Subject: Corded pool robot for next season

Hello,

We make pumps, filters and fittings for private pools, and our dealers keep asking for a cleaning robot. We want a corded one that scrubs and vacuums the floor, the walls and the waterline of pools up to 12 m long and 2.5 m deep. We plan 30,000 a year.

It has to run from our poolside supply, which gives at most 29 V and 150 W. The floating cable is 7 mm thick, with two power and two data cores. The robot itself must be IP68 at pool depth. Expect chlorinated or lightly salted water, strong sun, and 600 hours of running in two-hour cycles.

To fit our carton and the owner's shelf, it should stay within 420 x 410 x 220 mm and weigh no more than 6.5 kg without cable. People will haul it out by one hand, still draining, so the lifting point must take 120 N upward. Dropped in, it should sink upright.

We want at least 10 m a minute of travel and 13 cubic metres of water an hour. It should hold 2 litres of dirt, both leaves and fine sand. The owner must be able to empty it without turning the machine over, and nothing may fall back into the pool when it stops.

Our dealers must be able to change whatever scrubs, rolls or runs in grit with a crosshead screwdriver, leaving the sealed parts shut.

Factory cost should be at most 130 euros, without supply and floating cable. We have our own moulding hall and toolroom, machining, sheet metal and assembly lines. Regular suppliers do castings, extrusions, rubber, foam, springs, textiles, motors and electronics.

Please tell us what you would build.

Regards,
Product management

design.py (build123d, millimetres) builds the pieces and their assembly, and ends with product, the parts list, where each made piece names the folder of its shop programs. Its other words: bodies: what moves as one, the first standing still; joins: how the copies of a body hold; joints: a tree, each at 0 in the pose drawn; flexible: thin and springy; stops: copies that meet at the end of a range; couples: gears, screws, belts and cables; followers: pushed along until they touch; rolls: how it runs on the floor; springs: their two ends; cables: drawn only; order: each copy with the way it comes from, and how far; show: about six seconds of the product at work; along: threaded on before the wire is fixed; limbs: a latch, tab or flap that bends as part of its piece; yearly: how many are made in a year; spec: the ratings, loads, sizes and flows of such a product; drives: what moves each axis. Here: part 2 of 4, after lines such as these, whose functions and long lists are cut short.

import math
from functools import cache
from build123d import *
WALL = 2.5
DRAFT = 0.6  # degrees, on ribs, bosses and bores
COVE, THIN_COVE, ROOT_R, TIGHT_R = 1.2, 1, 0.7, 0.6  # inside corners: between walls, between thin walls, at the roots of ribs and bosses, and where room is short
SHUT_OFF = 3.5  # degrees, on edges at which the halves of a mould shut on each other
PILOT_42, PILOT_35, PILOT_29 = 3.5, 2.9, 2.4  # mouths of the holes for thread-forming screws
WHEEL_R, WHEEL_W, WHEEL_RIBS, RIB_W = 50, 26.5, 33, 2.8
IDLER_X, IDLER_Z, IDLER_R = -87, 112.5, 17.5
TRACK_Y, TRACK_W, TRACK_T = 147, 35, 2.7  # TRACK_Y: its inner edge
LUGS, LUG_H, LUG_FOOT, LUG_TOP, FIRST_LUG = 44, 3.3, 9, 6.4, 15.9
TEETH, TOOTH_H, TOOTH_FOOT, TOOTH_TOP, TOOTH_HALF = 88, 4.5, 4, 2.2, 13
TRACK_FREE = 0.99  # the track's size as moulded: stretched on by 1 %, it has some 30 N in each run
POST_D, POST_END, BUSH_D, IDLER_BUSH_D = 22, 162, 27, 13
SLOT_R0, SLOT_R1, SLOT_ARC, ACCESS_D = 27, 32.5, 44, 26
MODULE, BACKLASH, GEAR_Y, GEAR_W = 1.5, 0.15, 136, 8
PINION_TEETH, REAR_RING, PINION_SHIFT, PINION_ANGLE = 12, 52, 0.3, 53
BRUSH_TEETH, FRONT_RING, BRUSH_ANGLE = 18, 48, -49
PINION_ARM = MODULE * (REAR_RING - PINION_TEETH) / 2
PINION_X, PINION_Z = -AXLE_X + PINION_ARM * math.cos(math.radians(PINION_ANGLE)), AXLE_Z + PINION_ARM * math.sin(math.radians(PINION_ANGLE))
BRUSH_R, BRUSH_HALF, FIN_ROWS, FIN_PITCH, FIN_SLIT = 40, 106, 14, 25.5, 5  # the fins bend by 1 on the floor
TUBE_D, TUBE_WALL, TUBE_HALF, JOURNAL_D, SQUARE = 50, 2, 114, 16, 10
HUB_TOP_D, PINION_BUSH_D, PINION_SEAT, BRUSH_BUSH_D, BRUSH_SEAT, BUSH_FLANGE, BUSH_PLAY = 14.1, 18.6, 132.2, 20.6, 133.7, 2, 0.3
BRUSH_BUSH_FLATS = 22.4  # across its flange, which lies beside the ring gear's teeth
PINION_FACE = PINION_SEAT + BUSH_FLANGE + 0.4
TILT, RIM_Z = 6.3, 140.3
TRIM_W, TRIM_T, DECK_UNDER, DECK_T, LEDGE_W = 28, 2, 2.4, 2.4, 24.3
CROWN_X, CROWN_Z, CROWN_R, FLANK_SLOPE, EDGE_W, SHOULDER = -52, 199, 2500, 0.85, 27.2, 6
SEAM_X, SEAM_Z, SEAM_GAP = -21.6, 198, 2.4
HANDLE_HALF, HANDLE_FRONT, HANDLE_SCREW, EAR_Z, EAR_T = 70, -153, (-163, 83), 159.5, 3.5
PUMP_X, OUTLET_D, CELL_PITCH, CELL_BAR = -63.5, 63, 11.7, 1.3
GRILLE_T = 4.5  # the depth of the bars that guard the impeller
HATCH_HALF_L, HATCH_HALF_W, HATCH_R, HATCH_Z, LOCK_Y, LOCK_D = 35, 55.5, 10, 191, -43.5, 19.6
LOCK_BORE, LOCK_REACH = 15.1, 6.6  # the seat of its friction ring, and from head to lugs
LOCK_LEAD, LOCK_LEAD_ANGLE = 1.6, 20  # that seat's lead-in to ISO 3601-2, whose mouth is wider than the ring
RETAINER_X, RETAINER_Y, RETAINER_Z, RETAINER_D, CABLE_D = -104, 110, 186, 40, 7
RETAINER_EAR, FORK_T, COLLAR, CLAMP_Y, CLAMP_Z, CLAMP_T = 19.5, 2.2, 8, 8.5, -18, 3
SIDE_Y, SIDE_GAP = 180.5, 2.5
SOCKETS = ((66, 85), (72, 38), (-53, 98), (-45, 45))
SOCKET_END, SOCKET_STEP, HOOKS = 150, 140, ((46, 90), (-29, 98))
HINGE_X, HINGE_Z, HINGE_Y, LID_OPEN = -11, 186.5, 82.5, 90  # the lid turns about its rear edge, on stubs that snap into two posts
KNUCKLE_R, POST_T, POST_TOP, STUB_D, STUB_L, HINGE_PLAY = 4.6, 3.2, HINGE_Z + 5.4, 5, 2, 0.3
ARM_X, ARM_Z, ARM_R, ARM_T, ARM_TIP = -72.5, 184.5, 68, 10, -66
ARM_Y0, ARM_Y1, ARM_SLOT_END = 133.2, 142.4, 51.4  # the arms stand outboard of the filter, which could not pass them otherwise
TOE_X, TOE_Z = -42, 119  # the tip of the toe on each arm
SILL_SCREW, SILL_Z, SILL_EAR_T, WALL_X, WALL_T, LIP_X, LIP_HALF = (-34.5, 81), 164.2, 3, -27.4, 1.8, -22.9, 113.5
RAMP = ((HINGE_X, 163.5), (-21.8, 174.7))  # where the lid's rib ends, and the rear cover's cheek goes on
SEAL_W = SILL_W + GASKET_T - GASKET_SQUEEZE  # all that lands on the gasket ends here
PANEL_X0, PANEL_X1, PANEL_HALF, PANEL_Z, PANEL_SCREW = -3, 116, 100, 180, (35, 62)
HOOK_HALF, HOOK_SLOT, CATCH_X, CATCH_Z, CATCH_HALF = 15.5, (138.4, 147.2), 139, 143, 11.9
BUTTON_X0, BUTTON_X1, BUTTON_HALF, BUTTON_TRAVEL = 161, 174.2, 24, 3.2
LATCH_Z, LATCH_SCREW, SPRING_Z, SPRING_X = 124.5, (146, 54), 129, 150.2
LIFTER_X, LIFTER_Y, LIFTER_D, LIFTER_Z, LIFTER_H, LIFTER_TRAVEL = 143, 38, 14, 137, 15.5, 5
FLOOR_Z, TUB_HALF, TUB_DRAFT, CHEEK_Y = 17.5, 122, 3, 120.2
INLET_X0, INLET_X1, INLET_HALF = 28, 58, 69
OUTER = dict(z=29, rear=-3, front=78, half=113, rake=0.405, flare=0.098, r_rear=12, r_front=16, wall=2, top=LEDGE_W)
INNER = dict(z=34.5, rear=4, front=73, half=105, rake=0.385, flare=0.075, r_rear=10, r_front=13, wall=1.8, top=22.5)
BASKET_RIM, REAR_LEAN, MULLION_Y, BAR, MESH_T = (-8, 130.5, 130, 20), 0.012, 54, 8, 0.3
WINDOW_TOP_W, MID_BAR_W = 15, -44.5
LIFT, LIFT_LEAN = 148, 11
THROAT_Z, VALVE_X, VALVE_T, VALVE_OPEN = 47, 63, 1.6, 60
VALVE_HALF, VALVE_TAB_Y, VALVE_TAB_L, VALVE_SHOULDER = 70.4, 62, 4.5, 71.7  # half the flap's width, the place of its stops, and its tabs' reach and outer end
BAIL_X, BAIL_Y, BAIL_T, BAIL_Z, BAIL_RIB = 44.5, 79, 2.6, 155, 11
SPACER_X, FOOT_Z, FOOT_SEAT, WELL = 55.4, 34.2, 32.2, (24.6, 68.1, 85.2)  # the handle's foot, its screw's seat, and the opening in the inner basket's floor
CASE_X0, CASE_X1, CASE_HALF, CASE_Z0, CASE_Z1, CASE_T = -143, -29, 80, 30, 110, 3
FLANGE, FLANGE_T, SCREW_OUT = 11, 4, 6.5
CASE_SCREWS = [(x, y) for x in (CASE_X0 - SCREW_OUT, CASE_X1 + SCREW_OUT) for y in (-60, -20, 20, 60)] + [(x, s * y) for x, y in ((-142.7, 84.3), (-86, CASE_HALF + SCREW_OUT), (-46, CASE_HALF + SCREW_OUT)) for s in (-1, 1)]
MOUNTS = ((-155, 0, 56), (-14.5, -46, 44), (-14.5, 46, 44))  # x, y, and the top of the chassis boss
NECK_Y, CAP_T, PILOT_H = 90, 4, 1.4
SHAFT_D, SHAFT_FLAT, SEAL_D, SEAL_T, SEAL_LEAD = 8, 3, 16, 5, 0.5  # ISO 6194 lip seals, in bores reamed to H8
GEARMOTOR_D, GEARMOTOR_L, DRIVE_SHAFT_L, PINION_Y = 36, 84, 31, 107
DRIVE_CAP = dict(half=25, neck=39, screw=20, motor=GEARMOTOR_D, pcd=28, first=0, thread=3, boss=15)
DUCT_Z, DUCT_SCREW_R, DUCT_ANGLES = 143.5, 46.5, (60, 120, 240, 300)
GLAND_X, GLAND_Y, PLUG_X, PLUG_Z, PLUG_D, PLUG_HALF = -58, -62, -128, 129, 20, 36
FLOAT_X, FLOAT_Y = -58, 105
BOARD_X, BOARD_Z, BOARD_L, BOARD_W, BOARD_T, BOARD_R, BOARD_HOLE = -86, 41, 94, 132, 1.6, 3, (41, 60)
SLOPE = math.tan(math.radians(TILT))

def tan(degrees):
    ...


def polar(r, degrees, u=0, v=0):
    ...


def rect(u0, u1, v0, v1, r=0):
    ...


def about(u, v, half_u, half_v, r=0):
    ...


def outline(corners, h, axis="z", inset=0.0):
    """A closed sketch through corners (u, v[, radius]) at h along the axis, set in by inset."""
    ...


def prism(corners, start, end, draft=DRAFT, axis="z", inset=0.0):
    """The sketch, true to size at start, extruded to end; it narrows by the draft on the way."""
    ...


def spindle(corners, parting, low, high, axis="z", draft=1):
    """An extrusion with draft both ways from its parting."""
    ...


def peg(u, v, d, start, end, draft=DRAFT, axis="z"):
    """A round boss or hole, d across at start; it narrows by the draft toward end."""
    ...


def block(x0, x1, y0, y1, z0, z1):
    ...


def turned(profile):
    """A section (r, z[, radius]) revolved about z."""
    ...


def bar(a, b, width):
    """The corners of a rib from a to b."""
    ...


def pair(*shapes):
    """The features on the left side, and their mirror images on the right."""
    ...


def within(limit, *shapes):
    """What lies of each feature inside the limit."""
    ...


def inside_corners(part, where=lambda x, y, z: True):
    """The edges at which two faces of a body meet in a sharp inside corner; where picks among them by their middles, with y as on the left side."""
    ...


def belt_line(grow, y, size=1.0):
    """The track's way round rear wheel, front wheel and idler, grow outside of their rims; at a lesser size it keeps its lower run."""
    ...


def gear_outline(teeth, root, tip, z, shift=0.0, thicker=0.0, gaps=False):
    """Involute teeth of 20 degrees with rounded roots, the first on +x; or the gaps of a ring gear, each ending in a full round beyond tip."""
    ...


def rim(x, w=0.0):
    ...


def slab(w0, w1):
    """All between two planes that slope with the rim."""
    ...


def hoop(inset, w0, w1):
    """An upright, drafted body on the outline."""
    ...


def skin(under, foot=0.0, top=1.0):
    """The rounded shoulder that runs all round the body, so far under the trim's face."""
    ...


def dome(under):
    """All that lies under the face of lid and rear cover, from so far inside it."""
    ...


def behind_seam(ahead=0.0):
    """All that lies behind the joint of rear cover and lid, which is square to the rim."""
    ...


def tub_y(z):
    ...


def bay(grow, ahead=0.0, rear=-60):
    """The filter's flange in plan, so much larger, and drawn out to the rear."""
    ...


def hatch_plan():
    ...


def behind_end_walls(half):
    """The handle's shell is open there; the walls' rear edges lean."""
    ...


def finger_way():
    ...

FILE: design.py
def make_handle():
    x, y = HANDLE_SCREW
    with BuildPart() as handle:
        add(skin(0, 0.3, 1.04))
        add(prism(rect(-200, HANDLE_FRONT, -HANDLE_HALF, HANDLE_HALF, 2), EAR_Z - 3, 200), mode=Mode.INTERSECT)
        # hollow underneath; its end walls stand in the cover's bed, and the fingers pass under its front wall
        room = prism(rect(-210, HANDLE_FRONT - WALL, WALL - HANDLE_HALF, HANDLE_HALF - WALL), EAR_Z - 5, 200).fuse(behind_end_walls(90))
        add(within(skin(TRIM_T + 0.1, -1, 1.1), room) + [block(-167.5, -140, -90, 90, 140, EAR_Z)], mode=Mode.SUBTRACT)
        add(finger_way(), mode=Mode.SUBTRACT)
        fillet(inside_corners(handle.part, lambda x, y, z: x > -167), THIN_COVE)
        # a web from end wall to end wall makes it a channel
        add(within(skin(1, -1, 1.03), prism(rect(-167.1, -164.5, 1 - HANDLE_HALF, HANDLE_HALF - 1), EAR_Z + 0.5, 180, -DRAFT)))
        fillet(inside_corners(handle.part, lambda x, y, z: x > -166 and y < HANDLE_HALF - 10), ROOT_R)
        # an ear at each end, stiffened by two gussets
        add(pair(prism(rect(-167.3, HANDLE_FRONT - 1, HANDLE_HALF - 2, 89.5, 2), EAR_Z, EAR_Z + EAR_T)))
        for at, reach, high in ((HANDLE_FRONT - 2.3, 18, 13), (-166, 8.5, 9)):
            slope = prism([(HANDLE_HALF - 1.5, EAR_Z + 1), (HANDLE_HALF + reach, EAR_Z + 1), (HANDLE_HALF + reach - 0.5, EAR_Z + EAR_T + 1), (HANDLE_HALF - 1.5, EAR_Z + high)], -170, -150, 0, "x")
            add(pair(*within(slope, prism(rect(at - 1.1, at + 1.1, 60, 95), EAR_Z, 180))))
        add(pair(peg(x, y, 4.6, EAR_Z - 1, EAR_Z + EAR_T + 0.5)) + [prism(about(-159, v, 1.4, 2.4, 1), 174, 195, 0) for v in (-42, 0, 42)], mode=Mode.SUBTRACT)  # screws, air vents
    return handle.part


def lock_seat():
    """The recess for the lock's head, and under it the bore for its O-ring, whose lead-in is rounded at both ends."""
    bore, head = LOCK_BORE / 2, LOCK_D / 2 + 0.3
    return turned([(0, -4), (bore, -4), (bore, -LOCK_LEAD, 1), (bore + LOCK_LEAD * tan(LOCK_LEAD_ANGLE), 0, 0.3), (head, 0), (head + 10 * tan(DRAFT), 10), (0, 10)])


@cache
def make_hatch():
    with BuildPart() as hatch:
        add(within(prism(hatch_plan(), HATCH_Z, 205, inset=0.3), dome(0)))
        chamfer(hatch.edges().group_by(Axis.Z)[0], 0.4)
        # hollow underneath, but for its rim, the collar round the grille and the lock's seat
        room = prism(hatch_plan(), HATCH_Z - 1, 205, inset=2.2).cut(peg(PUMP_X, 0, OUTLET_D + 3.6, HATCH_Z - 2, 205, -2), peg(PUMP_X, LOCK_Y, LOCK_D + 4.4, HATCH_Z + 1, 205, -2))
        add(within(dome(2.4), room) + within(dome(GRILLE_T), peg(PUMP_X, 0, OUTLET_D + 0.6, HATCH_Z - 1, 205, 2)), mode=Mode.SUBTRACT)
        add(Pos(PUMP_X, LOCK_Y, HATCH_Z + 4) * lock_seat(), mode=Mode.SUBTRACT)
        add(prism(about(PUMP_X, HATCH_HALF_W + 0.5, 10, 2), HATCH_Z, HATCH_Z + 2.1, 0))  # the tongue
        with BuildSketch(Plane.XY.offset(HATCH_Z).shift_origin((PUMP_X, 0, HATCH_Z))) as cells:
            with Locations([(CELL_PITCH * (i + j % 2 / 2), CELL_PITCH * j * math.sin(math.pi / 3)) for i in range(-4, 4) for j in range(-3, 4)]):
                RegularPolygon((CELL_PITCH - CELL_BAR) / 2 + (CROWN_Z - HATCH_Z) * tan(DRAFT), 6, major_radius=False, rotation=30)
            Circle(OUTLET_D / 2 - 0.2, mode=Mode.INTERSECT)
        extrude([f for f in cells.sketch.faces() if f.area > 8], amount=12, dir=(0, 0, 1), taper=DRAFT, mode=Mode.SUBTRACT)
    return hatch.part


def make_turn_lock():
    """A coin turns its two lugs a quarter turn under the rear cover; an O-ring between its stem and the hatch keeps it as set."""
    under = -LOCK_REACH
    with BuildPart() as lock:
        add(turned([(0, 4), (LOCK_D / 2 - 0.05, 3.6, 1), (LOCK_D / 2, 0), (4.6, 0), (4.5, under - 2.2), (2.4, under - 2.2), (2.3, 0), (0, 0)]))
        add([prism(rect(*sorted((s * 3.5, s * 7)), -2, 2), under, under - 2.2, 0) for s in (1, -1)])
        add(prism(about(0, 0, 6.5, 1, 0.9), 5, 2, 0), mode=Mode.SUBTRACT)
    return lock.part


def make_retainer_half():
    """Two screws draw two halves together, whose three ribs bite into the cable's jacket; a pull on the cable presses their flange against the underside of the rear cover."""
    r, bore, flange, low = RETAINER_D / 2, CABLE_D / 2 - 0.1, -COLLAR, CLAMP_Z - 6.5
    ribs = [p for z in (CLAMP_Z - 4.5, CLAMP_Z, CLAMP_Z + 4.5) for p in ((bore, z - 1), (bore - 0.6, z - 0.3), (bore - 0.6, z + 0.3), (bore, z + 1))]
    over = lambda x0, z0: prism([(-1, z0 - (x0 + 1) * tan(DRAFT)), (30, z0 + (30 - x0) * tan(DRAFT)), (30, 10), (-1, 10)], -30, 30, 0, "y")  # above a drafted plane
    with BuildPart() as half:
        # the cap, with a fork for the screw in the cover
        add([turned([(0, 6.1), (7.5, 6, 1), (9.5, 4), (r - 0.15, 3, 1.5), (r, flange), (r + 2.8, flange), (r + 2.85, flange - 3), (0, flange - 3)]), prism(rect(8, RETAINER_EAR + 3.5, RETAINER_EAR - 4.5, RETAINER_EAR + 4.5), flange, flange - 3, -DRAFT)])
        add(over(RETAINER_EAR + 2.8, flange - FORK_T), mode=Mode.INTERSECT)
        # the clamp, with a lug for one screw's head and a boss for the other's thread
        add([turned([(0, flange), (6.2, flange), (6.2, low + 0.1), (0, low)]), prism(about(0, CLAMP_Z, CLAMP_Y + 4, 4.5, 3), 0, CLAMP_T, axis="x"), peg(-CLAMP_Y, CLAMP_Z, 6.4, 0, 11.5, axis="x")])
        add([block(-30, 0, -30, 30, -30, 10), *within(over(r, flange), turned([(0, flange - 1), (r - 2.3, flange - 1), (r - 2.3, 0.9), (8, 1.8), (0, 3.4)])), turned([(0, low - 1), (bore, low - 1), *ribs, (bore, 0), (bore + 0.3, 4, 3), (bore + 2.6, 7), (0, 7)]),
             prism(rect(RETAINER_EAR - 1.6, RETAINER_EAR + 6, RETAINER_EAR - 1.6, RETAINER_EAR + 1.6, 1.55), flange + 1, flange - 4, 0), peg(CLAMP_Y, CLAMP_Z, 3.2, -1, 4, axis="x"), peg(-CLAMP_Y, CLAMP_Z, PILOT_29, -1, 12, axis="x")], mode=Mode.SUBTRACT)
        fillet(inside_corners(half.part, lambda x, y, z: 1 > z > flange - 3 and math.hypot(x, y) < r - 1 and math.hypot(x, y) > bore + 1), COVE)
        fillet(inside_corners(half.part, lambda x, y, z: abs(z - flange) < 0.01 and x > r - 1 and y < 1), ROOT_R)
    return half.part


def hook_notch(x, z, reach=1.0):
    return block(x - 7, x + 7, tub_y(z) - WALL - 0.05, tub_y(z) + 2.7, z + 0.55, z + 1.3 + reach)


@cache
def make_side_cover_left():
    with BuildPart() as cover:
        add(Solid.extrude(Face(belt_line(-SIDE_GAP, SIDE_Y)), (0, WALL, 0)))
        fillet(cover.edges().group_by(Axis.Y)[-1], 1.4)
        add(Solid.extrude(Face(belt_line(-SIDE_GAP, SIDE_Y - 2), [belt_line(-SIDE_GAP - 1.6, SIDE_Y - 2)]), (0, 2, 0)))
        # four posts for the chassis' sockets, tied by low ribs
        add([peg(x, z, 10.5, SOCKET_STEP, SIDE_Y + 1, -DRAFT, "y") for x, z in SOCKETS])
        add([prism(bar(SOCKETS[a], SOCKETS[b], 1.3), SIDE_Y - 5, SIDE_Y + 1, -DRAFT, "y") for a, b in ((0, 1), (1, 3), (3, 2))])
        add([peg(x, z, 7.8, SOCKET_STEP - 1, SIDE_Y, axis="y") for x, z in SOCKETS], mode=Mode.SUBTRACT)
        # two hooks on gussets, which are pressed free from inside the filter bay
        for x, z in HOOKS:
            tip = tub_y(z) - WALL - 3.2
            lead = prism([(tip - 0.1, z), (tip + 2.6, z + 1.6), (tip - 0.1, z + 1.6)], x - 8, x + 8, 0, "x")
            add(prism(rect(x - 5.5, x + 5.5, z - 1.25, z + 1.38), tip, SIDE_Y + 1, -DRAFT, "y").cut(lead, hook_notch(x, z)))
            gusset = prism([(tip + 12, z), (SIDE_Y + 1, z), (SIDE_Y + 1, z - 11)], x - 4, x + 4, 0, "x")
            add(within(gusset, prism(about(x, z - 5, 0.5, 8), tip + 10, SIDE_Y + 2, -DRAFT / 2, "y")))
    return cover.part


def make_side_cover_right():
    with BuildPart() as cover:
        add(make_side_cover_left())
        mirror(about=Plane.XZ, mode=Mode.REPLACE)
    return cover.part


# ================================================================ lid and latch; the lid's pieces are built shut
def belly(x, up=0.0):
    """The lowest that anything under the lid may reach, for the filter to pass the open lid."""
    return PANEL_Z - x * tan(LIFT_LEAN) + up


def over_belly(up=0.0):
    return prism([(-60, belly(-60, up)), (160, belly(160, up)), (160, 230), (-60, 230)], -160, 160, 0, "y")


def arm_disc(r):
    return peg(ARM_X, ARM_Z, 2 * r, ARM_Y0 - 3, ARM_Y1 + 3, 0, "y")


def arm_toe():
    """Its front face comes to lie flat under the deck at the slot's end, and stops the open lid."""
    return prism([(ARM_X, TOE_Z), (TOE_X, TOE_Z), (TOE_X + 30 * SLOPE, TOE_Z + 30), (ARM_X, TOE_Z + 30)], ARM_Y0 - 3, ARM_Y1 + 3, 0, "y")


def lid_arm():
    y, half, pitch = (ARM_Y0 + ARM_Y1) / 2, (ARM_Y1 - ARM_Y0) / 2 - 1.3, 10
    with BuildPart() as arm:
        add([arm_disc(ARM_R), arm_toe()])
        add(arm_disc(ARM_R - ARM_T), mode=Mode.SUBTRACT)
        add(prism([(ARM_X, ARM_Z), polar(120, ARM_TIP, ARM_X, ARM_Z), (40, ARM_Z)], ARM_Y0 - 2, ARM_Y1 + 2, 0, "y"), mode=Mode.INTERSECT)
        add(prism(rect(-80, 20, ARM_Y0, ARM_Y1), 168, 110).fuse(prism(rect(-80, 20, ARM_Y0, ARM_Y1), 168, 190, -DRAFT)), mode=Mode.INTERSECT)
        # crossed ribs in its outer face: a row of diamonds, and triangles between them
        cells = [[(x - 4, y), (x, y - half + 0.4), (x + 4, y), (x, y + half - 0.4)] for x in range(-40, -9, pitch)]
        cells += [[(x - 3.6, y + s * half), (x + 3.6, y + s * half), (x, y + s * 0.7)] for x in range(-35, -14, pitch) for s in (1, -1)]
        depth = within(dome(WALL + 0.5), arm_disc(ARM_R + 4).cut(arm_disc(ARM_R - ARM_T + 2.5)))[0]
        pocket = prism(rect(ARM_X, TOE_X - 1.8, y - 2, y + 2), TOE_Z, 140)  # the toe is cored out from behind
        add(within(depth, pocket, *(prism(c, 122, 180).cut(arm_toe()) for c in cells)), mode=Mode.SUBTRACT)
    return arm.part


def hinge_lug():
    """A lug under the lid, with a gusset, and a bevelled stub for the deck's post; flats on its top and front let the stub leave the mould."""
    face, low, flat = HINGE_Y + HINGE_PLAY, HINGE_Z - KNUCKLE_R, STUB_D / math.sqrt(8)
    side = prism([(HINGE_X - KNUCKLE_R, low, KNUCKLE_R), (HINGE_X + KNUCKLE_R, low, KNUCKLE_R - 2), (HINGE_X + 7.5, 198), (HINGE_X - KNUCKLE_R - 0.2, 198)], face - 2, face + 5, 0, "y")
    gusset = prism([(face + 1, low + 1), (face + 1, 198), (face + 17, 198)], HINGE_X - 2, HINGE_X + 2, 0, "x")
    stub = across(HINGE_X, -face, HINGE_Z, -1) * turned([(0, -1), (STUB_D / 2, -1), (STUB_D / 2, STUB_L - 0.5), (STUB_D / 2 - 0.5, STUB_L), (0, STUB_L)])
    return [*within(side, prism(rect(-30, 10, face + 0.1, face + 2.3), low - 1, 199, -DRAFT)), *within(gusset, prism(about(HINGE_X, face + 9, 0.6, 11), low, 199, -DRAFT)),
            *within(block(-30, HINGE_X + flat, 0, 100, low, HINGE_Z + flat), stub)]


def hook_window(end=CATCH_X + 8):
    return prism(rect(-CATCH_HALF - 0.7, CATCH_HALF + 0.7, CATCH_Z - 0.2, CATCH_Z + 3.5), CATCH_X + 0.3, end, -DRAFT, "x")


def lid_hook():
    """A ribbed tab with a bevelled tip. The catch enters a window in it, since no tool could leave a barb ahead of the lid's rib"""
    at = lambda *corners: [(CATCH_X + u, CATCH_Z + v) for u, v in corners]
    tab = prism(at((0.4, 14), (0.6, -1.5), (2.2, -4.5), (3.2, -4.5), (3.45, 14)), -20, 20, 0, "y")
    ribs = pair(prism(at((3, -4), (6.5, 10), (3, 14)), HOOK_HALF - 1.5, 20, 0, "y"), prism(at((0.7, 4), (1, 14), (-1.2, 14)), 6.9, 8.1, 0, "y"))
    return [s.cut(hook_window()) for s in within(prism(about(143, 0, 12, HOOK_HALF), 158, 130), tab, *ribs)]


def over_stub():
    """The way of the tool that forms the top of a stub; the lid's lip is notched for it."""
    return prism(rect(HINGE_Y - STUB_L - 1, HINGE_Y + HINGE_PLAY + 0.1, HINGE_Z, 205), HINGE_X + STUB_D / math.sqrt(8) - 0.02, -80, -DRAFT, "x")


def over_lip():
    """The room for the rear cover's edge."""
    return within(behind_seam(SEAM_GAP), block(-40, 0, -LIP_HALF - 0.5, LIP_HALF + 0.5, 175, 210))[0].cut(dome(DECK_T + 0.4))


@cache
def make_lid():
    (x, y), (_, front, half, _), ((x0, z0), (x1, z1)) = PANEL_SCREW, BASKET_RIM, RAMP
    with BuildPart() as lid:
        add(within(hoop(TRIM_W + 0.7, LEDGE_W + 0.1, 70), dome(0)))
        add([dome(WALL), behind_seam(SEAM_GAP)], mode=Mode.SUBTRACT)
        # a rib that lands on the gasket round the filter's flange, and cross ribs up to the panel
        ramp = prism([(x0 + (x0 - x1), z0 + (z0 - z1)), (x1, z1), (x1, 210), (-70, 210), (-70, 140)], -150, 150, 0, "y")
        rib = prism(bay(2), 145, 200, -DRAFT).cut(prism(bay(0.8, rear=-65), 144, 201), ramp, behind_seam(SEAM_GAP))
        cross = within(over_belly(1), *(prism(rect(u - 0.6, u + 0.6, PANEL_HALF + 0.8, half + 1.4), 155, 200, -DRAFT) for u in (8, 48, 88)))
        # a ribbed wall at the front and a lug at each side keep both baskets down when the robot climbs
        pads = [rect(front - 9, front + 1.4, v - 0.6, v + 0.6) for v in (26, MULLION_Y, 82)] + [rect(61.4, 62.6, half - 1.2, half + 1.4)]
        pads = within(slab(LEDGE_W + 0.2, 80), *(prism(c, 148, 190, -DRAFT) for c in pads))
        keeper = within(slab(INNER["top"] + 0.3, 80), prism(about(front - 9, 0, 0.6, 83), 148, 190, -DRAFT))
        tie = prism(about(HINGE_X + 1, ARM_Y0 - 0.6, 1.1, 1.3), 168, 190, -DRAFT)  # from the arm to the rib
        add(within(dome(1.2), *within(slab(SEAL_W, 80), rib), *lid_hook(), *keeper, *pair(*cross, *pads, peg(x, y, 6.4, belly(x, 5), 200, -DRAFT), lid_arm(), tie, *hinge_lug())))
        add(pair(peg(x, y, PILOT_29, belly(x, 4), belly(x, 13.3))), mode=Mode.SUBTRACT)
        # a lip under the rear cover's edge shuts the seam against the suction
        lip = within(dome(1.2), prism(rect(LIP_X, LIP_X + 6.4, -LIP_HALF, LIP_HALF), 183, 200, -DRAFT))[0]
        add(lip.cut(dome(4), over_lip(), *pair(over_stub())).solids())
    return lid.part


def panel_plan():
    return rect(PANEL_X0, PANEL_X1, -PANEL_HALF, PANEL_HALF, 8)


@cache
def make_lid_panel():
    """A tray under the lid that holds its float; it is kept shallow so that the filter passes it"""
    x, y = PANEL_SCREW
    with BuildPart() as panel:
        add(within(over_belly(), prism(panel_plan(), 150, 200, -DRAFT)))
        add(dome(WALL + 0.1), mode=Mode.INTERSECT)
        add(within(over_belly(2), prism(panel_plan(), 149, 201, -DRAFT, inset=2)), mode=Mode.SUBTRACT)
        add(pair(*within(over_belly(1), peg(x, y, 11, belly(x, 5), 165, -DRAFT))))
        fillet(inside_corners(panel.part), THIN_COVE)
        add(pair(peg(x, y, 6.6, belly(x, 3.2), 165, -DRAFT), peg(x, y, 3.2, belly(x, 6), belly(x, 2), 0)), mode=Mode.SUBTRACT)
    return panel.part


@cache
def make_lid_float():
    with BuildPart() as foam:
        add(within(over_belly(2.05), prism(rect(PANEL_X0 + 2.6, 80, 2.6 - PANEL_HALF, PANEL_HALF - 2.6, 6), 160, 200, 2)))
        add(dome(WALL + 0.1), mode=Mode.INTERSECT)
        add(pair(peg(*PANEL_SCREW, 13, 165, 200, -2)), mode=Mode.SUBTRACT)
    return foam.part


@cache
def make_button():
    """The oval cap and the catch are one slider: pushed back, the catch leaves the lid's hook."""
    z, plan = LATCH_Z + 0.1, rect(BUTTON_X0, BUTTON_X1, -BUTTON_HALF, BUTTON_HALF, (BUTTON_X1 - BUTTON_X0) / 2)
    with BuildPart() as button:
        add(within(skin(-1.2, -1), prism(plan, z, 155)))
        add(pair(prism(rect(CATCH_X - 1.5, BUTTON_X0 + 3, 17, 19.2), z, 134)))
        catch = prism([(CATCH_X - 2.5, z), (CATCH_X - 0.3, z)] + [(CATCH_X + u, CATCH_Z + v) for u, v in ((0, 0.2), (3, 0.2), (2.9, 1.2), (1.3, 3), (-2.2, 3))], -25, 25, 0, "y")
        add(within(prism(about(CATCH_X, 0, 10, 19.2), z, 150), catch.cut(*pair(prism(rect(CATCH_X - 0.3, 145, CATCH_HALF + 0.15, 30), z - 1, 150, -DRAFT)))))
        add(within(skin(0.8, -1), prism(plan, z - 1, 155, inset=2)), mode=Mode.SUBTRACT)
        fillet(inside_corners(button.part, lambda x, y, z: x > BUTTON_X0 + 1 and z > LATCH_Z + 7 and y < BUTTON_HALF - 1.9), THIN_COVE)
    return button.part


def make_latch_plate():
    """It shuts the latch, whose pieces are laid into the upturned deck; two flared sockets find the deck's bosses before it meets the springs."""
    with BuildPart() as plate:
        add(prism([(132, -61, 3), (153, -61, 3), (153, -28), (168, -22, 3), (168, 22, 3), (153, 28), (153, 61, 3), (132, 61, 3)], 0, -WALL, 0))
        # guides for the slider, a bed for its spring, a cup for each lifter's spring, and the sockets
        add(pair(prism(rect(134, 152, 19.45, 21.2), -1, 7), peg(LIFTER_X, LIFTER_Y, 14, -1, LIFTER_Z - LIFTER_TRAVEL - LATCH_Z), peg(*LATCH_SCREW, 11.4, -1, 9)))
        add([prism(about(x, 0, 0.9, 58), -1, -WALL - 6) for x in (134.2, 140.4)])  # two ribs carry the springs' load to the screws
        fillet(inside_corners(plate.part, lambda x, y, z: min(abs(z), abs(z + WALL)) < 0.01 and not (z > -1 and y < 21)), THIN_COVE)  # the slider's way keeps its corners
        add(prism(rect(SPRING_X + 0.5, 156, -2.8, 2.8), -1, SPRING_Z - LATCH_Z - 3.1, 0))
        add(pair(peg(LIFTER_X, LIFTER_Y, 9.6, 0, 12, -DRAFT), peg(LIFTER_X, LIFTER_Y, 9.6, 6.5, 8, -40), peg(*LATCH_SCREW, 7.4, 0, 10, -DRAFT), peg(*LATCH_SCREW, 7.4, 8, 9.5, -45), peg(*LATCH_SCREW, 3.8, 1, -3, 0)), mode=Mode.SUBTRACT)
    return plate.part


def make_lifter():
    r = LIFTER_D / 2
    with BuildPart() as lifter:
        add(turned([(5, 0), (r + 1.5, 0), (r + 1.5, 2), (r, 2), (r - 0.16, LIFTER_H - 0.4, 1.5), (0, LIFTER_H), (0, LIFTER_H - 2.2), (4.84, LIFTER_H - 2.2)]))
    return lifter.part


# ================================================================ filter, built as seated
def rear_x(b, z, under=0.0):
    return b["rear"] - REAR_LEAN * (z - b["z"]) + under


def front_x(b, z, under=0.0):
    return b["front"] + b["rake"] * (z - b["z"]) - under * math.hypot(1, b["rake"])


def side_y(b, z, under=0.0):
    return b["half"] + b["flare"] * (z - b["z"]) - under * math.hypot(1, b["flare"])


def basket_body(b, under):
    low, high = b["z"] + under, 180
    with BuildPart() as body:
        add(prism([(rear_x(b, low, under), low), (front_x(b, low, under), low), (front_x(b, high, under), high), (rear_x(b, high, under), high)], -150, 150, 0, "y"))
        add(prism([(s * side_y(b, z, under), z) for s, z in ((-1, low), (1, low), (1, high), (-1, high))], -50, 200, 0, "x"), mode=Mode.INTERSECT)
        corners = body.edges().filter_by(lambda edge: abs(edge.tangent_at(0).Z) > 0.5).sort_by(Axis.X)
        fillet(corners[:2], b["r_rear"] - under)
        fillet(corners[2:], b["r_front"] - under)
    return body.part.solid()


def level(wall_x, w):
    """The height at which a wall or bar x(z) lies w over the rim."""
    z = RIM_Z
    for _ in range(6):
        z = rim(wall_x(z), w)
    return z


def window_rows(b, wall_x):
    return ((b["z"] + 6.5, level(wall_x, MID_BAR_W - BAR / 2)), (level(wall_x, MID_BAR_W + BAR / 2), level(wall_x, WINDOW_TOP_W - LEDGE_W + b["top"])))

def side_bars(b):
    """The rear and front limits of a side's windows, and the bar between them, as x(z)."""
    return (lambda z: rear_x(b, z, b["r_rear"] + 2)), (lambda z: 42.5 + 0.11 * (z - 35)), (lambda z: front_x(b, z) - b["r_front"] - 3)


def window_edge(b, z):
    return side_y(b, z) - b["r_front"] - 3


def basket_windows(b):
    first, middle, last = side_bars(b)
    cuts = []
    for left, right in ((first, lambda z: middle(z) - BAR / 2), (lambda z: middle(z) + BAR / 2, last)):
        for (a0, a1), (b0, b1) in zip(window_rows(b, left), window_rows(b, right)):
            cuts.append(prism([(left(a0), a0, 4), (right(b0), b0, 4), (right(b1), b1, 4), (left(a1), a1, 4)], 98, 135, 0, "y"))
    for wall, reach in ((rear_x, (15, -15)), (front_x, (60, 140))):
        for z0, z1 in window_rows(b, lambda z: wall(b, z)):
            cuts.append(prism(rect(BAR / 2, MULLION_Y - BAR / 2, z0, z1, 4), *reach, 0, "x"))
            cuts.append(prism([(MULLION_Y + BAR / 2, z0, 4), (window_edge(b, z0), z0, 4), (window_edge(b, z1), z1, 4), (MULLION_Y + BAR / 2, z1, 4)], *reach, 0, "x"))
    return pair(*cuts)


def mesh_corners(b, wall, side=1):
    """Where a panel of mesh lies: flush with the inside of a wall, and a little larger than its windows."""
    lap, t = 1.5, b["wall"]
    if wall == "side":
        first, _, last = side_bars(b)
        ends = [(lambda z: first(z) - lap, 0), (lambda z: last(z) + lap, 0), (lambda z: last(z) + lap, 1), (lambda z: first(z) - lap, 1)]
        heights = [window_rows(b, x)[k][k] + lap * (2 * k - 1) for x, k in ends]
        return [Vector(x(z), side * side_y(b, z, t), z) for (x, _), z in zip(ends, heights)]
    x = rear_x if wall == "rear" else front_x
    rows = window_rows(b, lambda z: x(b, z))
    return [Vector(x(b, z, t), s * (window_edge(b, z) + lap), z) for z, s in ((rows[0][0] - lap, -1), (rows[0][0] - lap, 1), (rows[1][1] + lap, 1), (rows[1][1] + lap, -1))]


def mesh_plane(b, wall, side=1):
    """The plane of a panel; both side panels are the same flat piece, one of them turned over."""
    p = mesh_corners(b, wall, side)
    normal = (p[1] - p[0]).cross(p[3] - p[0]).normalized()
    outward = normal.dot(p[0] - Vector(40, 0, p[0].Z)) > 0
    return Plane(p[0] if outward else p[0] - normal * MESH_T, x_dir=p[1] - p[0], z_dir=normal)


def mesh_outline(b, wall):
    plane = mesh_plane(b, wall)
    return [tuple(plane.to_local_coords(p))[:2] for p in mesh_corners(b, wall)]


def mesh_panel(b, wall):
    with BuildPart() as panel:
        with BuildSketch():
            Polygon(*mesh_outline(b, wall), align=None)
        extrude(amount=MESH_T, dir=(0, 0, 1))
    return panel.part


def mesh_inserts(b):
    return [mesh_plane(b, wall, side).location * mesh_panel(b, wall).solid() for wall, side in (("rear", 1), ("front", 1), ("side", 1), ("side", -1))]


def make_coarse_mesh_rear():
    return mesh_panel(INNER, "rear")


def make_coarse_mesh_front():
    return mesh_panel(INNER, "front")


def make_coarse_mesh_side():
    return mesh_panel(INNER, "side")


def make_fine_mesh_rear():
    return mesh_panel(OUTER, "rear")


def make_fine_mesh_front():
    return mesh_panel(OUTER, "front")


def make_fine_mesh_side():
    return mesh_panel(OUTER, "side")


def inlet_plan():
    return rect(INLET_X0, INLET_X1, -INLET_HALF, INLET_HALF, 1)


def well_plan():
    x0, x1, half = WELL
    return rect(x0, x1, -half, half, 2)


def foot_plan():
    """Where a foot of the handle stands."""
    return rect(BAIL_X - 9.8, BAIL_X + 9.8, BAIL_Y - 3.7, BAIL_Y + 3.7)


def flap_stop():
    """A rib ahead of the throat, on whose slope a tab of the open flap lies flat."""
    touch = polar(VALVE_T / 2 + 0.05, -90 - VALVE_OPEN, VALVE_X, THROAT_Z + VALVE_T / 2)
    top, foot = (polar(r, -VALVE_OPEN, *touch) for r in (1.5, VALVE_TAB_L + 2))
    side = prism([(INLET_X1, OUTER["z"]), (foot[0] + 0.3, OUTER["z"]), foot, top, (INLET_X1, top[1])], VALVE_TAB_Y - 2, VALVE_TAB_Y + 2, 0, "y")
    return within(side, prism(rect(INLET_X1 + 1, VALVE_X + 5, VALVE_TAB_Y - 0.9, VALVE_TAB_Y + 0.9), OUTER["z"] + 1, THROAT_Z))[0]


@cache
def make_outer_basket():
    """It carries throat, flap and handle, so that the handle lifts the whole filter from below."""
    b, (x0, x1, half, r), inserts, floor = OUTER, BASKET_RIM, mesh_inserts(OUTER), OUTER["z"] + OUTER["wall"]
    flange = [(x0, -half, r - 4), (x1, -half, r), (x1, half, r), (x0, half, r - 4)]
    bearing = [(VALVE_X - 2, THROAT_Z - 1.2, 1.95), (VALVE_X + 2, THROAT_Z - 1.2, 1.95), (VALVE_X + 2.1, THROAT_Z + 4), (VALVE_X - 2.1, THROAT_Z + 4)]
    with BuildPart() as basket:
        add([basket_body(b, 0), *within(slab(SEAL_W, 60), prism(flange, 175, 140, 0))])
        add([basket_body(b, b["wall"]), slab(b["top"], 80), *basket_windows(b)], mode=Mode.SUBTRACT)
        add(inserts, mode=Mode.SUBTRACT)
        # the throat, the flap's bearings and stops, and a socket for each foot of the handle, with a recess under it for the screw's head
        add([prism(inlet_plan(), floor - 1, THROAT_Z, inset=-2.2), *pair(prism(about(VALVE_X, 73.7, 4.1, 1.7), floor - 1, THROAT_Z + 2), flap_stop(), prism(foot_plan(), floor - 1, THROAT_Z - 1, inset=-1.9))])
        add([prism(inlet_plan(), 25, THROAT_Z + 1), *pair(prism(foot_plan(), FOOT_Z, THROAT_Z, -DRAFT), prism(foot_plan(), FOOT_SEAT, b["z"] - 1, -DRAFT), peg(BAIL_X, BAIL_Y, 3.8, FOOT_SEAT - 1, FOOT_Z + 1, 0), prism(bearing, 71.5, 76, 0, "y"))], mode=Mode.SUBTRACT)
    return basket.part


@cache
def make_inner_basket():
    """It stands in the outer basket, and lifts out over the handle."""
    b, inserts, floor = INNER, mesh_inserts(INNER), INNER["z"] + INNER["wall"]
    with BuildPart() as basket:
        add(basket_body(b, 0))
        # six spacers centre it
        z, gap = rim(125, b["top"]), OUTER["wall"] + 0.3
        spacers = [prism([(rear_x(b, 150, 1), 150), (rear_x(b, 170, 1), 170), (rear_x(OUTER, 170, gap), 170), (rear_x(OUTER, 162, gap), 162)], MULLION_Y - 0.9, MULLION_Y + 0.9, 0, "y"),
                   prism([(front_x(b, z - 10, 1), z - 10), (front_x(b, z + 4, 1), z + 4), (front_x(OUTER, z + 4, gap), z + 4), (front_x(OUTER, z - 3, gap), z - 3)], MULLION_Y - 0.9, MULLION_Y + 0.9, 0, "y"),
                   prism([(side_y(b, 144, 1), 144), (side_y(b, 162, 1), 162), (side_y(OUTER, 162, gap), 162), (side_y(OUTER, 153, gap), 153)], SPACER_X - 0.9, SPACER_X + 0.9, 0, "x")]
        add(pair(*within(prism(rect(-20, 20, MULLION_Y - 0.9, MULLION_Y + 0.9), 172, 140), spacers[0]), *within(prism(rect(100, 140, MULLION_Y - 0.9, MULLION_Y + 0.9), z + 5, 125), spacers[1]),
                 *within(prism(rect(SPACER_X - 0.9, SPACER_X + 0.9, 100, 140), 163, 140), spacers[2])))
        add([basket_body(b, b["wall"]), slab(b["top"], 80)], mode=Mode.SUBTRACT)
        add(basket_windows(b), mode=Mode.SUBTRACT)
        add(inserts, mode=Mode.SUBTRACT)
        # a collar round the opening in its floor keeps the dirt in, and stands on the outer basket's floor
        add([prism(well_plan(), floor - 1, THROAT_Z - 5, inset=-1.7), prism(well_plan(), floor - 1, OUTER["z"] + OUTER["wall"], inset=-1.7)])
        add(prism(well_plan(), THROAT_Z, 25, -DRAFT), mode=Mode.SUBTRACT)
    return basket.part


def bail_pilot():
    return peg(BAIL_X, BAIL_Y, PILOT_35, FOOT_Z - 1, FOOT_Z + 12.5)


def make_basket_handle():
    """A bail whose feet are screwed into the outer basket's sockets from below; a finger on each leg shuts the flap's bearing."""
    y, arch = BAIL_Y, rect(-BAIL_Y, BAIL_Y, 0, BAIL_Z, 20)
    outside = [(-y - 1.7, 0), (y + 1.7, 0), (y + 1.7, THROAT_Z + 7), (y + 0.7, BAIL_Z, 20), (-y - 0.7, BAIL_Z, 20), (-y - 1.7, THROAT_Z + 7)]  # the legs thicken toward their feet
    side = [(2, FOOT_Z), (9.5, FOOT_Z + 9.5 * tan(DRAFT)), (9.5, THROAT_Z + 7), (5, BAIL_Z - 22), (8, BAIL_Z + 1)]
    with BuildPart() as bail:
        add(spindle(outside, BAIL_X, BAIL_X - 10, BAIL_X + 10, "x"))
        add([prism(arch, BAIL_X, BAIL_X + s * 11, -1, "x", BAIL_T) for s in (1, -1)], mode=Mode.SUBTRACT)
        add(prism([(BAIL_X + u, z) for u, z in side] + [(BAIL_X - u, z) for u, z in side[::-1]], -90, 90, 0, "y"), mode=Mode.INTERSECT)
        rib = prism(rect(1 - y, y - 1, THROAT_Z + 2.9, BAIL_Z - 1), BAIL_X - 1.2, BAIL_X + 1.2, 0, "x").cut(prism(rect(6.8 - y, y - 6.8, 0, BAIL_Z - BAIL_RIB, 12), BAIL_X - 2, BAIL_X + 2, 0, "x"))
        add(within(prism(arch, BAIL_X - 2, BAIL_X + 2, 0, "x", 1), rib))  # under the grip and down each leg
        add(pair(peg(BAIL_X, y, 7, FOOT_Z, THROAT_Z + 2, 0), *(prism(rect(71.8, to, THROAT_Z + 2.8, THROAT_Z + 5.8), BAIL_X, end, axis="x") for to, end in ((75.2, VALVE_X + 3), (y - 1, BAIL_X + 4)))))
        add(pair(bail_pilot()), mode=Mode.SUBTRACT)
    return bail.part


def make_inlet_flap():
    """The flow lifts it; heavier than water, it falls shut when the pump stops, and keeps the dirt in."""
    x0, tab = INLET_X0 - 2.5 - VALVE_X, 16
    with BuildPart() as flap:
        with BuildSketch(Plane.XY.offset(-VALVE_T / 2)):
            with Locations(((x0 + 1.7) / 2, 0)):
                RectangleRounded(1.7 - x0, 2 * VALVE_HALF, 1)
            # a tab beside each pin meets its stop; its end runs on the bearing, and keeps the plate clear of the handle's finger
            with Locations([((VALVE_TAB_L - 1) / 2, s * (VALVE_SHOULDER - tab / 2)) for s in (1, -1)]):
                RectangleRounded(VALVE_TAB_L + 1, tab, 0.5)
        extrude(amount=VALVE_T)
        with Locations([((x0 - 3) / 2, 11 * k, VALVE_T / 2) for k in range(-6, 7)]):
            Box(-x0 - 7, 1.2, 2.4)
        add(pair(peg(0, 0, 3.5, VALVE_TAB_Y + 4, 75.9, 0, "y")))
    return flap.part


# ================================================================ running gear; z points outward from the track's inner edge
def make_track():
    """An endless belt of 90 Shore A at its free length: grooved lugs outside, and inside teeth in whose outer notch the wheels' rims run; the other notch lets it go on either way round."""
    middle, width = belt_line(TRACK_T / 2, 0, TRACK_FREE), TRACK_W / 2
    def along(s, shape, half):
        t = s % middle.length / middle.length
        at, way = middle.position_at(t), middle.tangent_at(t)
        return prism([(at.X + u * way.X + v * way.Z, at.Z + u * way.Z - v * way.X) for u, v in shape], *half, 0, "y")
    top = TRACK_T / 2 + LUG_H
    grooves = [p for u in (1.2, -1.2) for p in ((u + 0.55, top), (u + 0.45, top - 1.1), (u - 0.45, top - 1.1), (u - 0.55, top))]
    lug = [(-LUG_FOOT / 2 - 0.3, 0.4), (LUG_FOOT / 2 + 0.3, 0.4), (LUG_TOP / 2, top), *grooves, (-LUG_TOP / 2, top)]
    tooth = [(-TOOTH_FOOT / 2 - 0.1, -0.8), (-TOOTH_TOP / 2, -TRACK_T / 2 - TOOTH_H), (TOOTH_TOP / 2, -TRACK_T / 2 - TOOTH_H), (TOOTH_FOOT / 2 + 0.1, -0.8)]
    near, far = WHEEL_W - 3.5 - width, WHEEL_W + 0.5 - width  # the notch: 0.5 each side of the rim
    with BuildPart() as track:
        add(Solid.extrude(Face(belt_line(TRACK_T, -width, TRACK_FREE), [belt_line(0, -width, TRACK_FREE)]), (0, TRACK_W, 0)))
        add([along(FIRST_LUG + k * middle.length / LUGS, lug, (-width, width)) for k in range(LUGS)])
        add([along(FIRST_LUG + k * middle.length / TEETH, tooth, row) for k in range(TEETH) for row in ((-TOOTH_HALF, -far), (-near, near), (far, TOOTH_HALF))])
    return track.part


def wheel(ring_teeth, shift, tip, drum, access):
    """A dished disc with ribs for the track's teeth, and a ring gear inside its drum."""
    face, web, start = WHEEL_W, WHEEL_W - 3, GEAR_Y - 1 - TRACK_Y
    pitch, depth = MODULE * ring_teeth / 2, web - start
    root, bore, loss = pitch + MODULE * (1.3 + shift), BUSH_D / 2 + 0.2, depth * tan(DRAFT)
    with BuildPart() as part:
        add(turned([(bore - 0.3, 1), (bore + 2.2, 1), (bore + 2.4, web - 2.5, COVE), (25.5, web - 2.5), (33.6, web), (tip - 0.1 - loss, web), (tip - 0.1, start), (drum - loss, start), (drum, web), (WHEEL_R + 2, web), (WHEEL_R + 2, face),
                    (33.6, face), (25.5, web), (bore, web)]))
        with PolarLocations(0, WHEEL_RIBS):
            add(prism(rect(drum - 1, WHEEL_R + 1, -RIB_W / 2, RIB_W / 2), web + 0.5, 2))
        fillet(inside_corners(part.part, lambda x, y, z: math.hypot(x, y) > drum - 0.5), ROOT_R)
        add(turned([(0, start - 1), (WHEEL_R - 0.05 - loss, start - 1), (WHEEL_R - 0.05, web - 0.8), (WHEEL_R, web + 0.6), (WHEEL_R, face, 0.6), (33.6, face), (33.6, face + 1), (0, face + 1)]), mode=Mode.INTERSECT)
        gaps = [gear_outline(ring_teeth, tip - 0.6, root, start - 0.1, shift, BACKLASH + 0.25, gaps=True), gear_outline(ring_teeth, tip - 0.6 - loss, root - 0.6, web, shift, BACKLASH + 0.25 - 2.2 * loss, gaps=True)]
        add(within(peg(0, 0, 100, start - 1, web + 1, 0).cut(peg(0, 0, 2 * tip - 2, start - 2, web + 2, 0)), Solid.make_loft(gaps, ruled=True)), mode=Mode.SUBTRACT)
        for angle in (55, 135, 225, 305) if access else (45, 135, 225, 315):
            arc = SLOT_ARC - 14 if access and abs(angle - 180) > 90 else SLOT_ARC
            add(Solid.revolve(Face(outline([(SLOT_R0, web - 4), (SLOT_R1, web - 4), (SLOT_R1 + 0.1, face + 1), (SLOT_R0 - 0.1, face + 1)], 0, "y")), arc, Axis.Z).rotate(Axis.Z, angle - arc / 2), mode=Mode.SUBTRACT)
        if access:
            add(peg(PINION_ARM, 0, ACCESS_D + 0.2, face + 1, web - 3, SHUT_OFF), mode=Mode.SUBTRACT)
    return part.part


@cache
def make_rear_wheel():
    return wheel(REAR_RING, PINION_SHIFT, 38.3, 43.7, True)


@cache
def make_front_wheel():
    return wheel(FRONT_RING, 0, 35, 40.3, False)


def make_wheel_bush():
    """It slides on the chassis' post, keyed against turning; its flange keeps the wheel on."""
    r, seat, flange = BUSH_D / 2, POST_END - TRACK_Y, WHEEL_W - 2.8
    with BuildPart() as bush:
        add(turned([(POST_D / 2 + 0.25, 1), (r - 0.3, 1, 0.5), (r, flange), (16, flange), (16, flange + 2.4), (5.6, flange + 2.4), (5.4, seat + 2.5), (2.25, seat + 2.5), (2.25, seat), (7.5, seat), (7.7, flange), (POST_D / 2 - 0.05, flange)]))
        add([prism(rect(-12, -7, -1.2, 1.2), seat, flange + 1, -DRAFT), prism(rect(-12, -8.6, -1.2, 1.2), seat, seat - 7)])
    return bush.part


def make_idler():
    r, drum, web = IDLER_BUSH_D / 2 + 0.15, IDLER_R - TOOTH_H - 0.1, WHEEL_W - 3
    with BuildPart() as idler:
        add(turned([(r - 0.3, 1), (r + 1.7, 1), (r + 2, web - 2.5), (drum - 2.3, web - 2.5), (drum - 2, 1), (drum - 0.3, 1), (drum, web), (IDLER_R, web, 0.6), (IDLER_R, WHEEL_W, 0.6), (8.8, WHEEL_W), (8.7, web), (r, web)]))
    return idler.part


def make_idler_bush():
    r, seat, flange = IDLER_BUSH_D / 2, POST_END - TRACK_Y, WHEEL_W - 2.8
    with BuildPart() as bush:
        add(turned([(4.55, 1), (r - 0.3, 1, 0.4), (r, flange), (8.2, flange), (8.2, flange + 2), (4.5, flange + 2), (4.3, seat + 2.5), (2.25, seat + 2.5), (2.25, seat), (4.38, seat)]))
    return bush.part


def bush_key(d, seat):
    """A key, and four crush ribs that take up the play in the chassis' seat."""
    ribs = [peg(*polar((d + BUSH_PLAY) / 2 - 0.77, a), 1.6, seat + 0.5, seat - 9) for a in range(45, 360, 90)]
    return [prism(rect(d / 2 - 1, d / 2 + 1.6, -1.2, 1.2), seat + 0.5, seat - 4), *ribs]


def make_pinion_bush():
    """It carries the pinion's hub next to its teeth; its nose lines the motor unit up with the chassis, and keeps the lip seals in. z is 0 at the gearmotor's face."""
    r, bore, seat, nose = PINION_BUSH_D / 2, HUB_TOP_D / 2 + 0.12, PINION_SEAT - NECK_Y, PILOT_H + 2 * SEAL_T + 0.1
    top, shoulder, floor = seat + BUSH_FLANGE, DRIVE_CAP["boss"] + 0.2, PINION_Y - NECK_Y - 0.4
    with BuildPart() as bush:
        add(turned([(5.6, nose), (SEAL_D / 2 - 0.7, nose), (SEAL_D / 2 - 0.08, nose + 0.7), (SEAL_D / 2 - 0.05, shoulder), (r - (seat - shoulder) * tan(DRAFT), shoulder, 0.6), (r, seat), (r + 2, seat), (r + 2, top),
                    (bore + 0.3, top), (bore, top - 0.5), (bore - (top - floor) * tan(DRAFT), floor), (5.7, floor)]))
        add(bush_key(PINION_BUSH_D, seat))
    return bush.part


def make_brush_bush():
    """A wearing part for each of the brush's journals; z is 0 at the cheek's inner face."""
    r, bore, seat = BRUSH_BUSH_D / 2, JOURNAL_D / 2 + 0.13, BRUSH_SEAT - CHEEK_Y
    top = seat + BUSH_FLANGE
    with BuildPart() as bush:
        add(turned([(bore, 0), (r - seat * tan(DRAFT), 0, 0.6), (r, seat), (r + 1.8, seat), (r + 1.8, top), (bore + 0.6, top), (bore + (top - 0.5) * tan(DRAFT), top - 0.5)]))
        add(prism(about(0, 0, r + 3, BRUSH_BUSH_FLATS / 2), -1, top + 1, 0), mode=Mode.INTERSECT)
        add(bush_key(BRUSH_BUSH_D, seat))
    return bush.part


def d_socket(depth):
    """The seat for that end, from z = 0: a close fit at its floor, on which the screw draws it, and a lead-in at its mouth."""
    play = 0.02
    return [peg(0, 0, SHAFT_D + 2 * play, depth, 0, -DRAFT).cut(prism(rect(SHAFT_FLAT + play, 9, -9, 9), depth, -1)), peg(0, 0, SHAFT_D + 1.2, 0, 0.6, 45)]


def make_pinion():
    """Its long hub runs in the chassis' bush and reaches to the motor's shaft; z is 0 at the hub's end."""
    teeth, socket, pitch = PINION_FACE - PINION_Y, NECK_Y + DRIVE_SHAFT_L - PINION_Y, MODULE * PINION_TEETH / 2
    with BuildPart() as pinion:
        add(peg(0, 0, HUB_TOP_D, teeth, 0))
        add(Solid.extrude(Face(gear_outline(PINION_TEETH, pitch - MODULE * (1.25 - PINION_SHIFT), pitch + MODULE * (1 + PINION_SHIFT), teeth, PINION_SHIFT, -BACKLASH)), (0, 0, GEAR_W)))
        add([*d_socket(socket), peg(0, 0, 3.3, socket - 1, socket + 5, -DRAFT), peg(0, 0, 8.6, socket + 4, teeth + GEAR_W + 1, -DRAFT)], mode=Mode.SUBTRACT)
    return pinion.part


def journal():
    """A stub that runs in its bush and ends in a square; z is 0 where the brush's fins end."""
    shoulder, end = CHEEK_Y - 0.6 - BRUSH_HALF, GEAR_Y - BRUSH_HALF
    return [peg(0, 0, JOURNAL_D, shoulder, end + 0.5, -DRAFT), prism(about(0, 0, SQUARE / 2, SQUARE / 2, 1), shoulder + 0.5, 2.5)]


def journal_bore():
    return [peg(0, 0, 9.6, 16, 45, -DRAFT), peg(0, 0, 4.5, 2, 17, -DRAFT)]


def make_brush_gear():
    start, pitch = GEAR_Y - BRUSH_HALF, MODULE * BRUSH_TEETH / 2
    with BuildPart() as gear:
        add([*journal(), Solid.extrude(Face(gear_outline(BRUSH_TEETH, pitch - 1.25 * MODULE, pitch + MODULE, start, 0, -BACKLASH)), (0, 0, GEAR_W))])
        add([*journal_bore(), peg(0, 0, 17.5, start + 3, start + GEAR_W + 1, -DRAFT)], mode=Mode.SUBTRACT)
    return gear.part


def make_brush_pin():
    start = GEAR_Y - BRUSH_HALF
    with BuildPart() as pin:
        add([*journal(), peg(0, 0, 21, start, start + WALL, 0)])
        add(journal_bore(), mode=Mode.SUBTRACT)
    return pin.part


def make_brush_end():
    plate, hub, spigot = TUBE_HALF - BRUSH_HALF, CHEEK_Y - 0.6 - BRUSH_HALF, TUBE_D / 2 - TUBE_WALL - 0.03
    with BuildPart() as end:
        add(turned([(1.75, -14), (4, -14), (4.2, -0.5), (9, -0.5), (9.1, plate), (spigot - 2.3, plate), (spigot - 2.05, -12), (spigot - 0.22, -12, 0.5), (spigot, plate), (25.6, plate), (25.7, 0.3), (28, 0.3),
                    (27.85, plate + WALL, 2), (9.1, plate + WALL), (9, hub), (1.5, hub)]))
        add(prism(about(0, 0, SQUARE / 2 + 0.06, SQUARE / 2 + 0.06, 0.8), hub, 1.8), mode=Mode.SUBTRACT)  # deep enough for the vestige of the gear's gate
        with PolarLocations(15, 4):  # the tube floods through these
            Cylinder(3, 30, mode=Mode.SUBTRACT)
    return end.part


def make_brush_tube():
    with BuildPart() as tube:
        with BuildSketch():
            Circle(TUBE_D / 2)
            Circle(TUBE_D / 2 - TUBE_WALL, mode=Mode.SUBTRACT)
        extrude(amount=TUBE_HALF, both=True)
    return tube.part


def make_brush_sleeve():
    """Rows of slit fins, each row half a pitch on from the last."""
    r, fins = TUBE_D / 2 + 2, []
    for row in range(FIN_ROWS):
        for k in range(-4, 5 - row % 2):
            centre = FIN_PITCH * (k + row % 2 / 2)
            z0, z1 = max(centre - (FIN_PITCH - FIN_SLIT) / 2, -BRUSH_HALF), min(centre + (FIN_PITCH - FIN_SLIT) / 2, BRUSH_HALF)
            fins.append(prism([(r - 0.5, -1.3), (BRUSH_R, -0.7), (BRUSH_R, 0.7), (r - 0.5, 1.3)], z0, z1, 0).rotate(Axis.Z, 360 * row / FIN_ROWS))
    with BuildPart() as sleeve:
        with BuildSketch():
            Circle(r)
            Circle(0.98 * TUBE_D / 2, mode=Mode.SUBTRACT)  # it is stretched on
        extrude(amount=BRUSH_HALF, both=True)
        add(fins)
    return sleeve.part


# ================================================================ sealed motor unit
def case_plan():
    return rect(CASE_X0, CASE_X1, -CASE_HALF, CASE_HALF, 8)


def cap_screws(cap):
    return [(sx * cap["screw"], sz * cap["screw"]) for sx in (1, -1) for sz in (1, -1)]


def motor_screws(cap):
    return [polar(cap["pcd"] / 2, a) for a in range(cap["first"], 360, 90)]


def board_holes():
    return [(sx * BOARD_HOLE[0], sy * BOARD_HOLE[1]) for sx in (1, -1) for sy in (1, -1)]


def towards_case(x, y):
    """The nearest point within the case's wall."""
    centre = Vector(min(max(x, CASE_X0 + 8), CASE_X1 - 8), min(max(y, 8 - CASE_HALF), CASE_HALF - 8))
    return tuple(centre + (Vector(x, y) - centre).normalized() * 6)[:2]


def neck(cap, u, v, face, root, axis):
    """A cap's seat: a tube, and four bosses that are tied to it."""
    ties = [prism(bar((u + a * 0.8, v + b * 0.8), (u + a * 0.95, v + b * 0.95), 3), face - 1, root, -DRAFT, axis) for a, b in cap_screws(cap)]
    return [peg(u, v, cap["neck"] + 8, face, root, -DRAFT, axis), *ties] + [peg(u + a, v + b, 7.2, face, root, -DRAFT, axis) for a, b in cap_screws(cap)]


def neck_holes(cap, u, v, face, root, axis, depth=10):
    """Its bore with a lead-in, and the holes for the cap's screws."""
    return [peg(u, v, cap["neck"], face + 1, root, axis=axis), peg(u, v, cap["neck"] + 0.8, face, face - 0.5, 45, axis)] + [peg(u + a, v + b, PILOT_35, face + 1, face - depth, axis=axis) for a, b in cap_screws(cap)]


@cache
def make_motor_case():
    top, floor = CASE_Z1, CASE_Z0 + CASE_T
    with BuildPart() as case:
        add([prism(case_plan(), top, CASE_Z0), prism(case_plan(), top, top - 3.6, inset=-FLANGE), Solid.make_loft([outline(case_plan(), top - 3.6, inset=0.1 - FLANGE), outline(case_plan(), top - 4.4, inset=1)], ruled=True)])
        fillet(case.edges().group_by(Axis.Z)[0], 1.5 * CASE_T)
        fillet(inside_corners(case.part), CASE_T / 2)
        # a neck for each gearmotor, and deep legs for the three chassis screws, which slip over the chassis' bosses
        add(pair(neck(DRIVE_CAP, PINION_X, PINION_Z, NECK_Y, CASE_HALF - 4, "y")[0]))
        fillet(inside_corners(case.part), COVE)
        add([peg(x, y, 13.6, top, z - 2.5) for x, y, z in MOUNTS] + [prism(bar(polar(4.8, 180 * (x > CASE_X1), x, y), towards_case(x, y), 2.8), top - 1, z + 4) for x, y, z in MOUNTS])
        fillet(inside_corners(case.part, lambda x, y, z: 60 < z < top - 13), ROOT_R)
        # bosses for the caps and the lid, each tied to its wall, and a peg for each float
        add(pair(*neck(DRIVE_CAP, PINION_X, PINION_Z, NECK_Y, CASE_HALF - 4, "y")[1:]))
        add([peg(x, y, 6.8, top - 1, top - 12) for x, y in CASE_SCREWS] + [prism(bar((x, y), towards_case(x, y), 2.2), top - 1, top - 11.5) for x, y in CASE_SCREWS])
        add(pair(prism(rect(FLOAT_X - 7, FLOAT_X + 6, CASE_HALF + 5, FLOAT_Y + 7, 3), top, top - 3, 0), peg(FLOAT_X, FLOAT_Y, 8, top - 1, top - 32)))
        add(prism(case_plan(), top, floor, inset=CASE_T), mode=Mode.SUBTRACT)
        fillet(inside_corners(case.part, lambda x, y, z: z < floor + 0.1), CASE_T / 2)
        # the board's bosses, and a pen for the desiccant under it
        add([peg(BOARD_X + x, y, 6.4, BOARD_Z, floor - 1, -DRAFT) for x, y in board_holes()] + [prism(about(BOARD_X, 0, 17.3, 27.3, 2), floor - 1, floor + 5, 0).cut(prism(about(BOARD_X, 0, 15.3, 25.3), floor, floor + 6, -DRAFT))])
        fillet(inside_corners(case.part, lambda x, y, z: z < floor + 0.1), ROOT_R)
        groove = prism(case_plan(), top - 1.9, top + 1, 0, inset=-3).cut(prism(case_plan(), top - 3, top + 2, 0, inset=0.4))
        add([groove] + [peg(x, y, PILOT_35, top + 1, top - 10) for x, y in CASE_SCREWS] + [peg(BOARD_X + x, y, PILOT_29, BOARD_Z + 1, floor - 0.8) for x, y in board_holes()]
            + [peg(x, y, 8.4, z + CASE_T, top + 1, -DRAFT) for x, y, z in MOUNTS] + [peg(x, y, 4.6, z - 1, z + 4, 0).fuse(peg(x, y, 8.7, z, z - 3, -15)) for x, y, z in MOUNTS], mode=Mode.SUBTRACT)
        add(pair(*neck_holes(DRIVE_CAP, PINION_X, PINION_Z, NECK_Y, CASE_HALF - 6, "y"), peg(FLOAT_X, FLOAT_Y, 4.4, top + 1, top - 29)), mode=Mode.SUBTRACT)
    return case.part


def duct_screws():
    return [polar(DUCT_SCREW_R, a, PUMP_X, 0) for a in DUCT_ANGLES]


def tie_tunnel(reach=9):
    return prism(about(0, PLUG_Z - PLUG_D / 2 - 3.1, 2.8, 0.9), PLUG_X + 4, PLUG_X - reach, -DRAFT, "x")
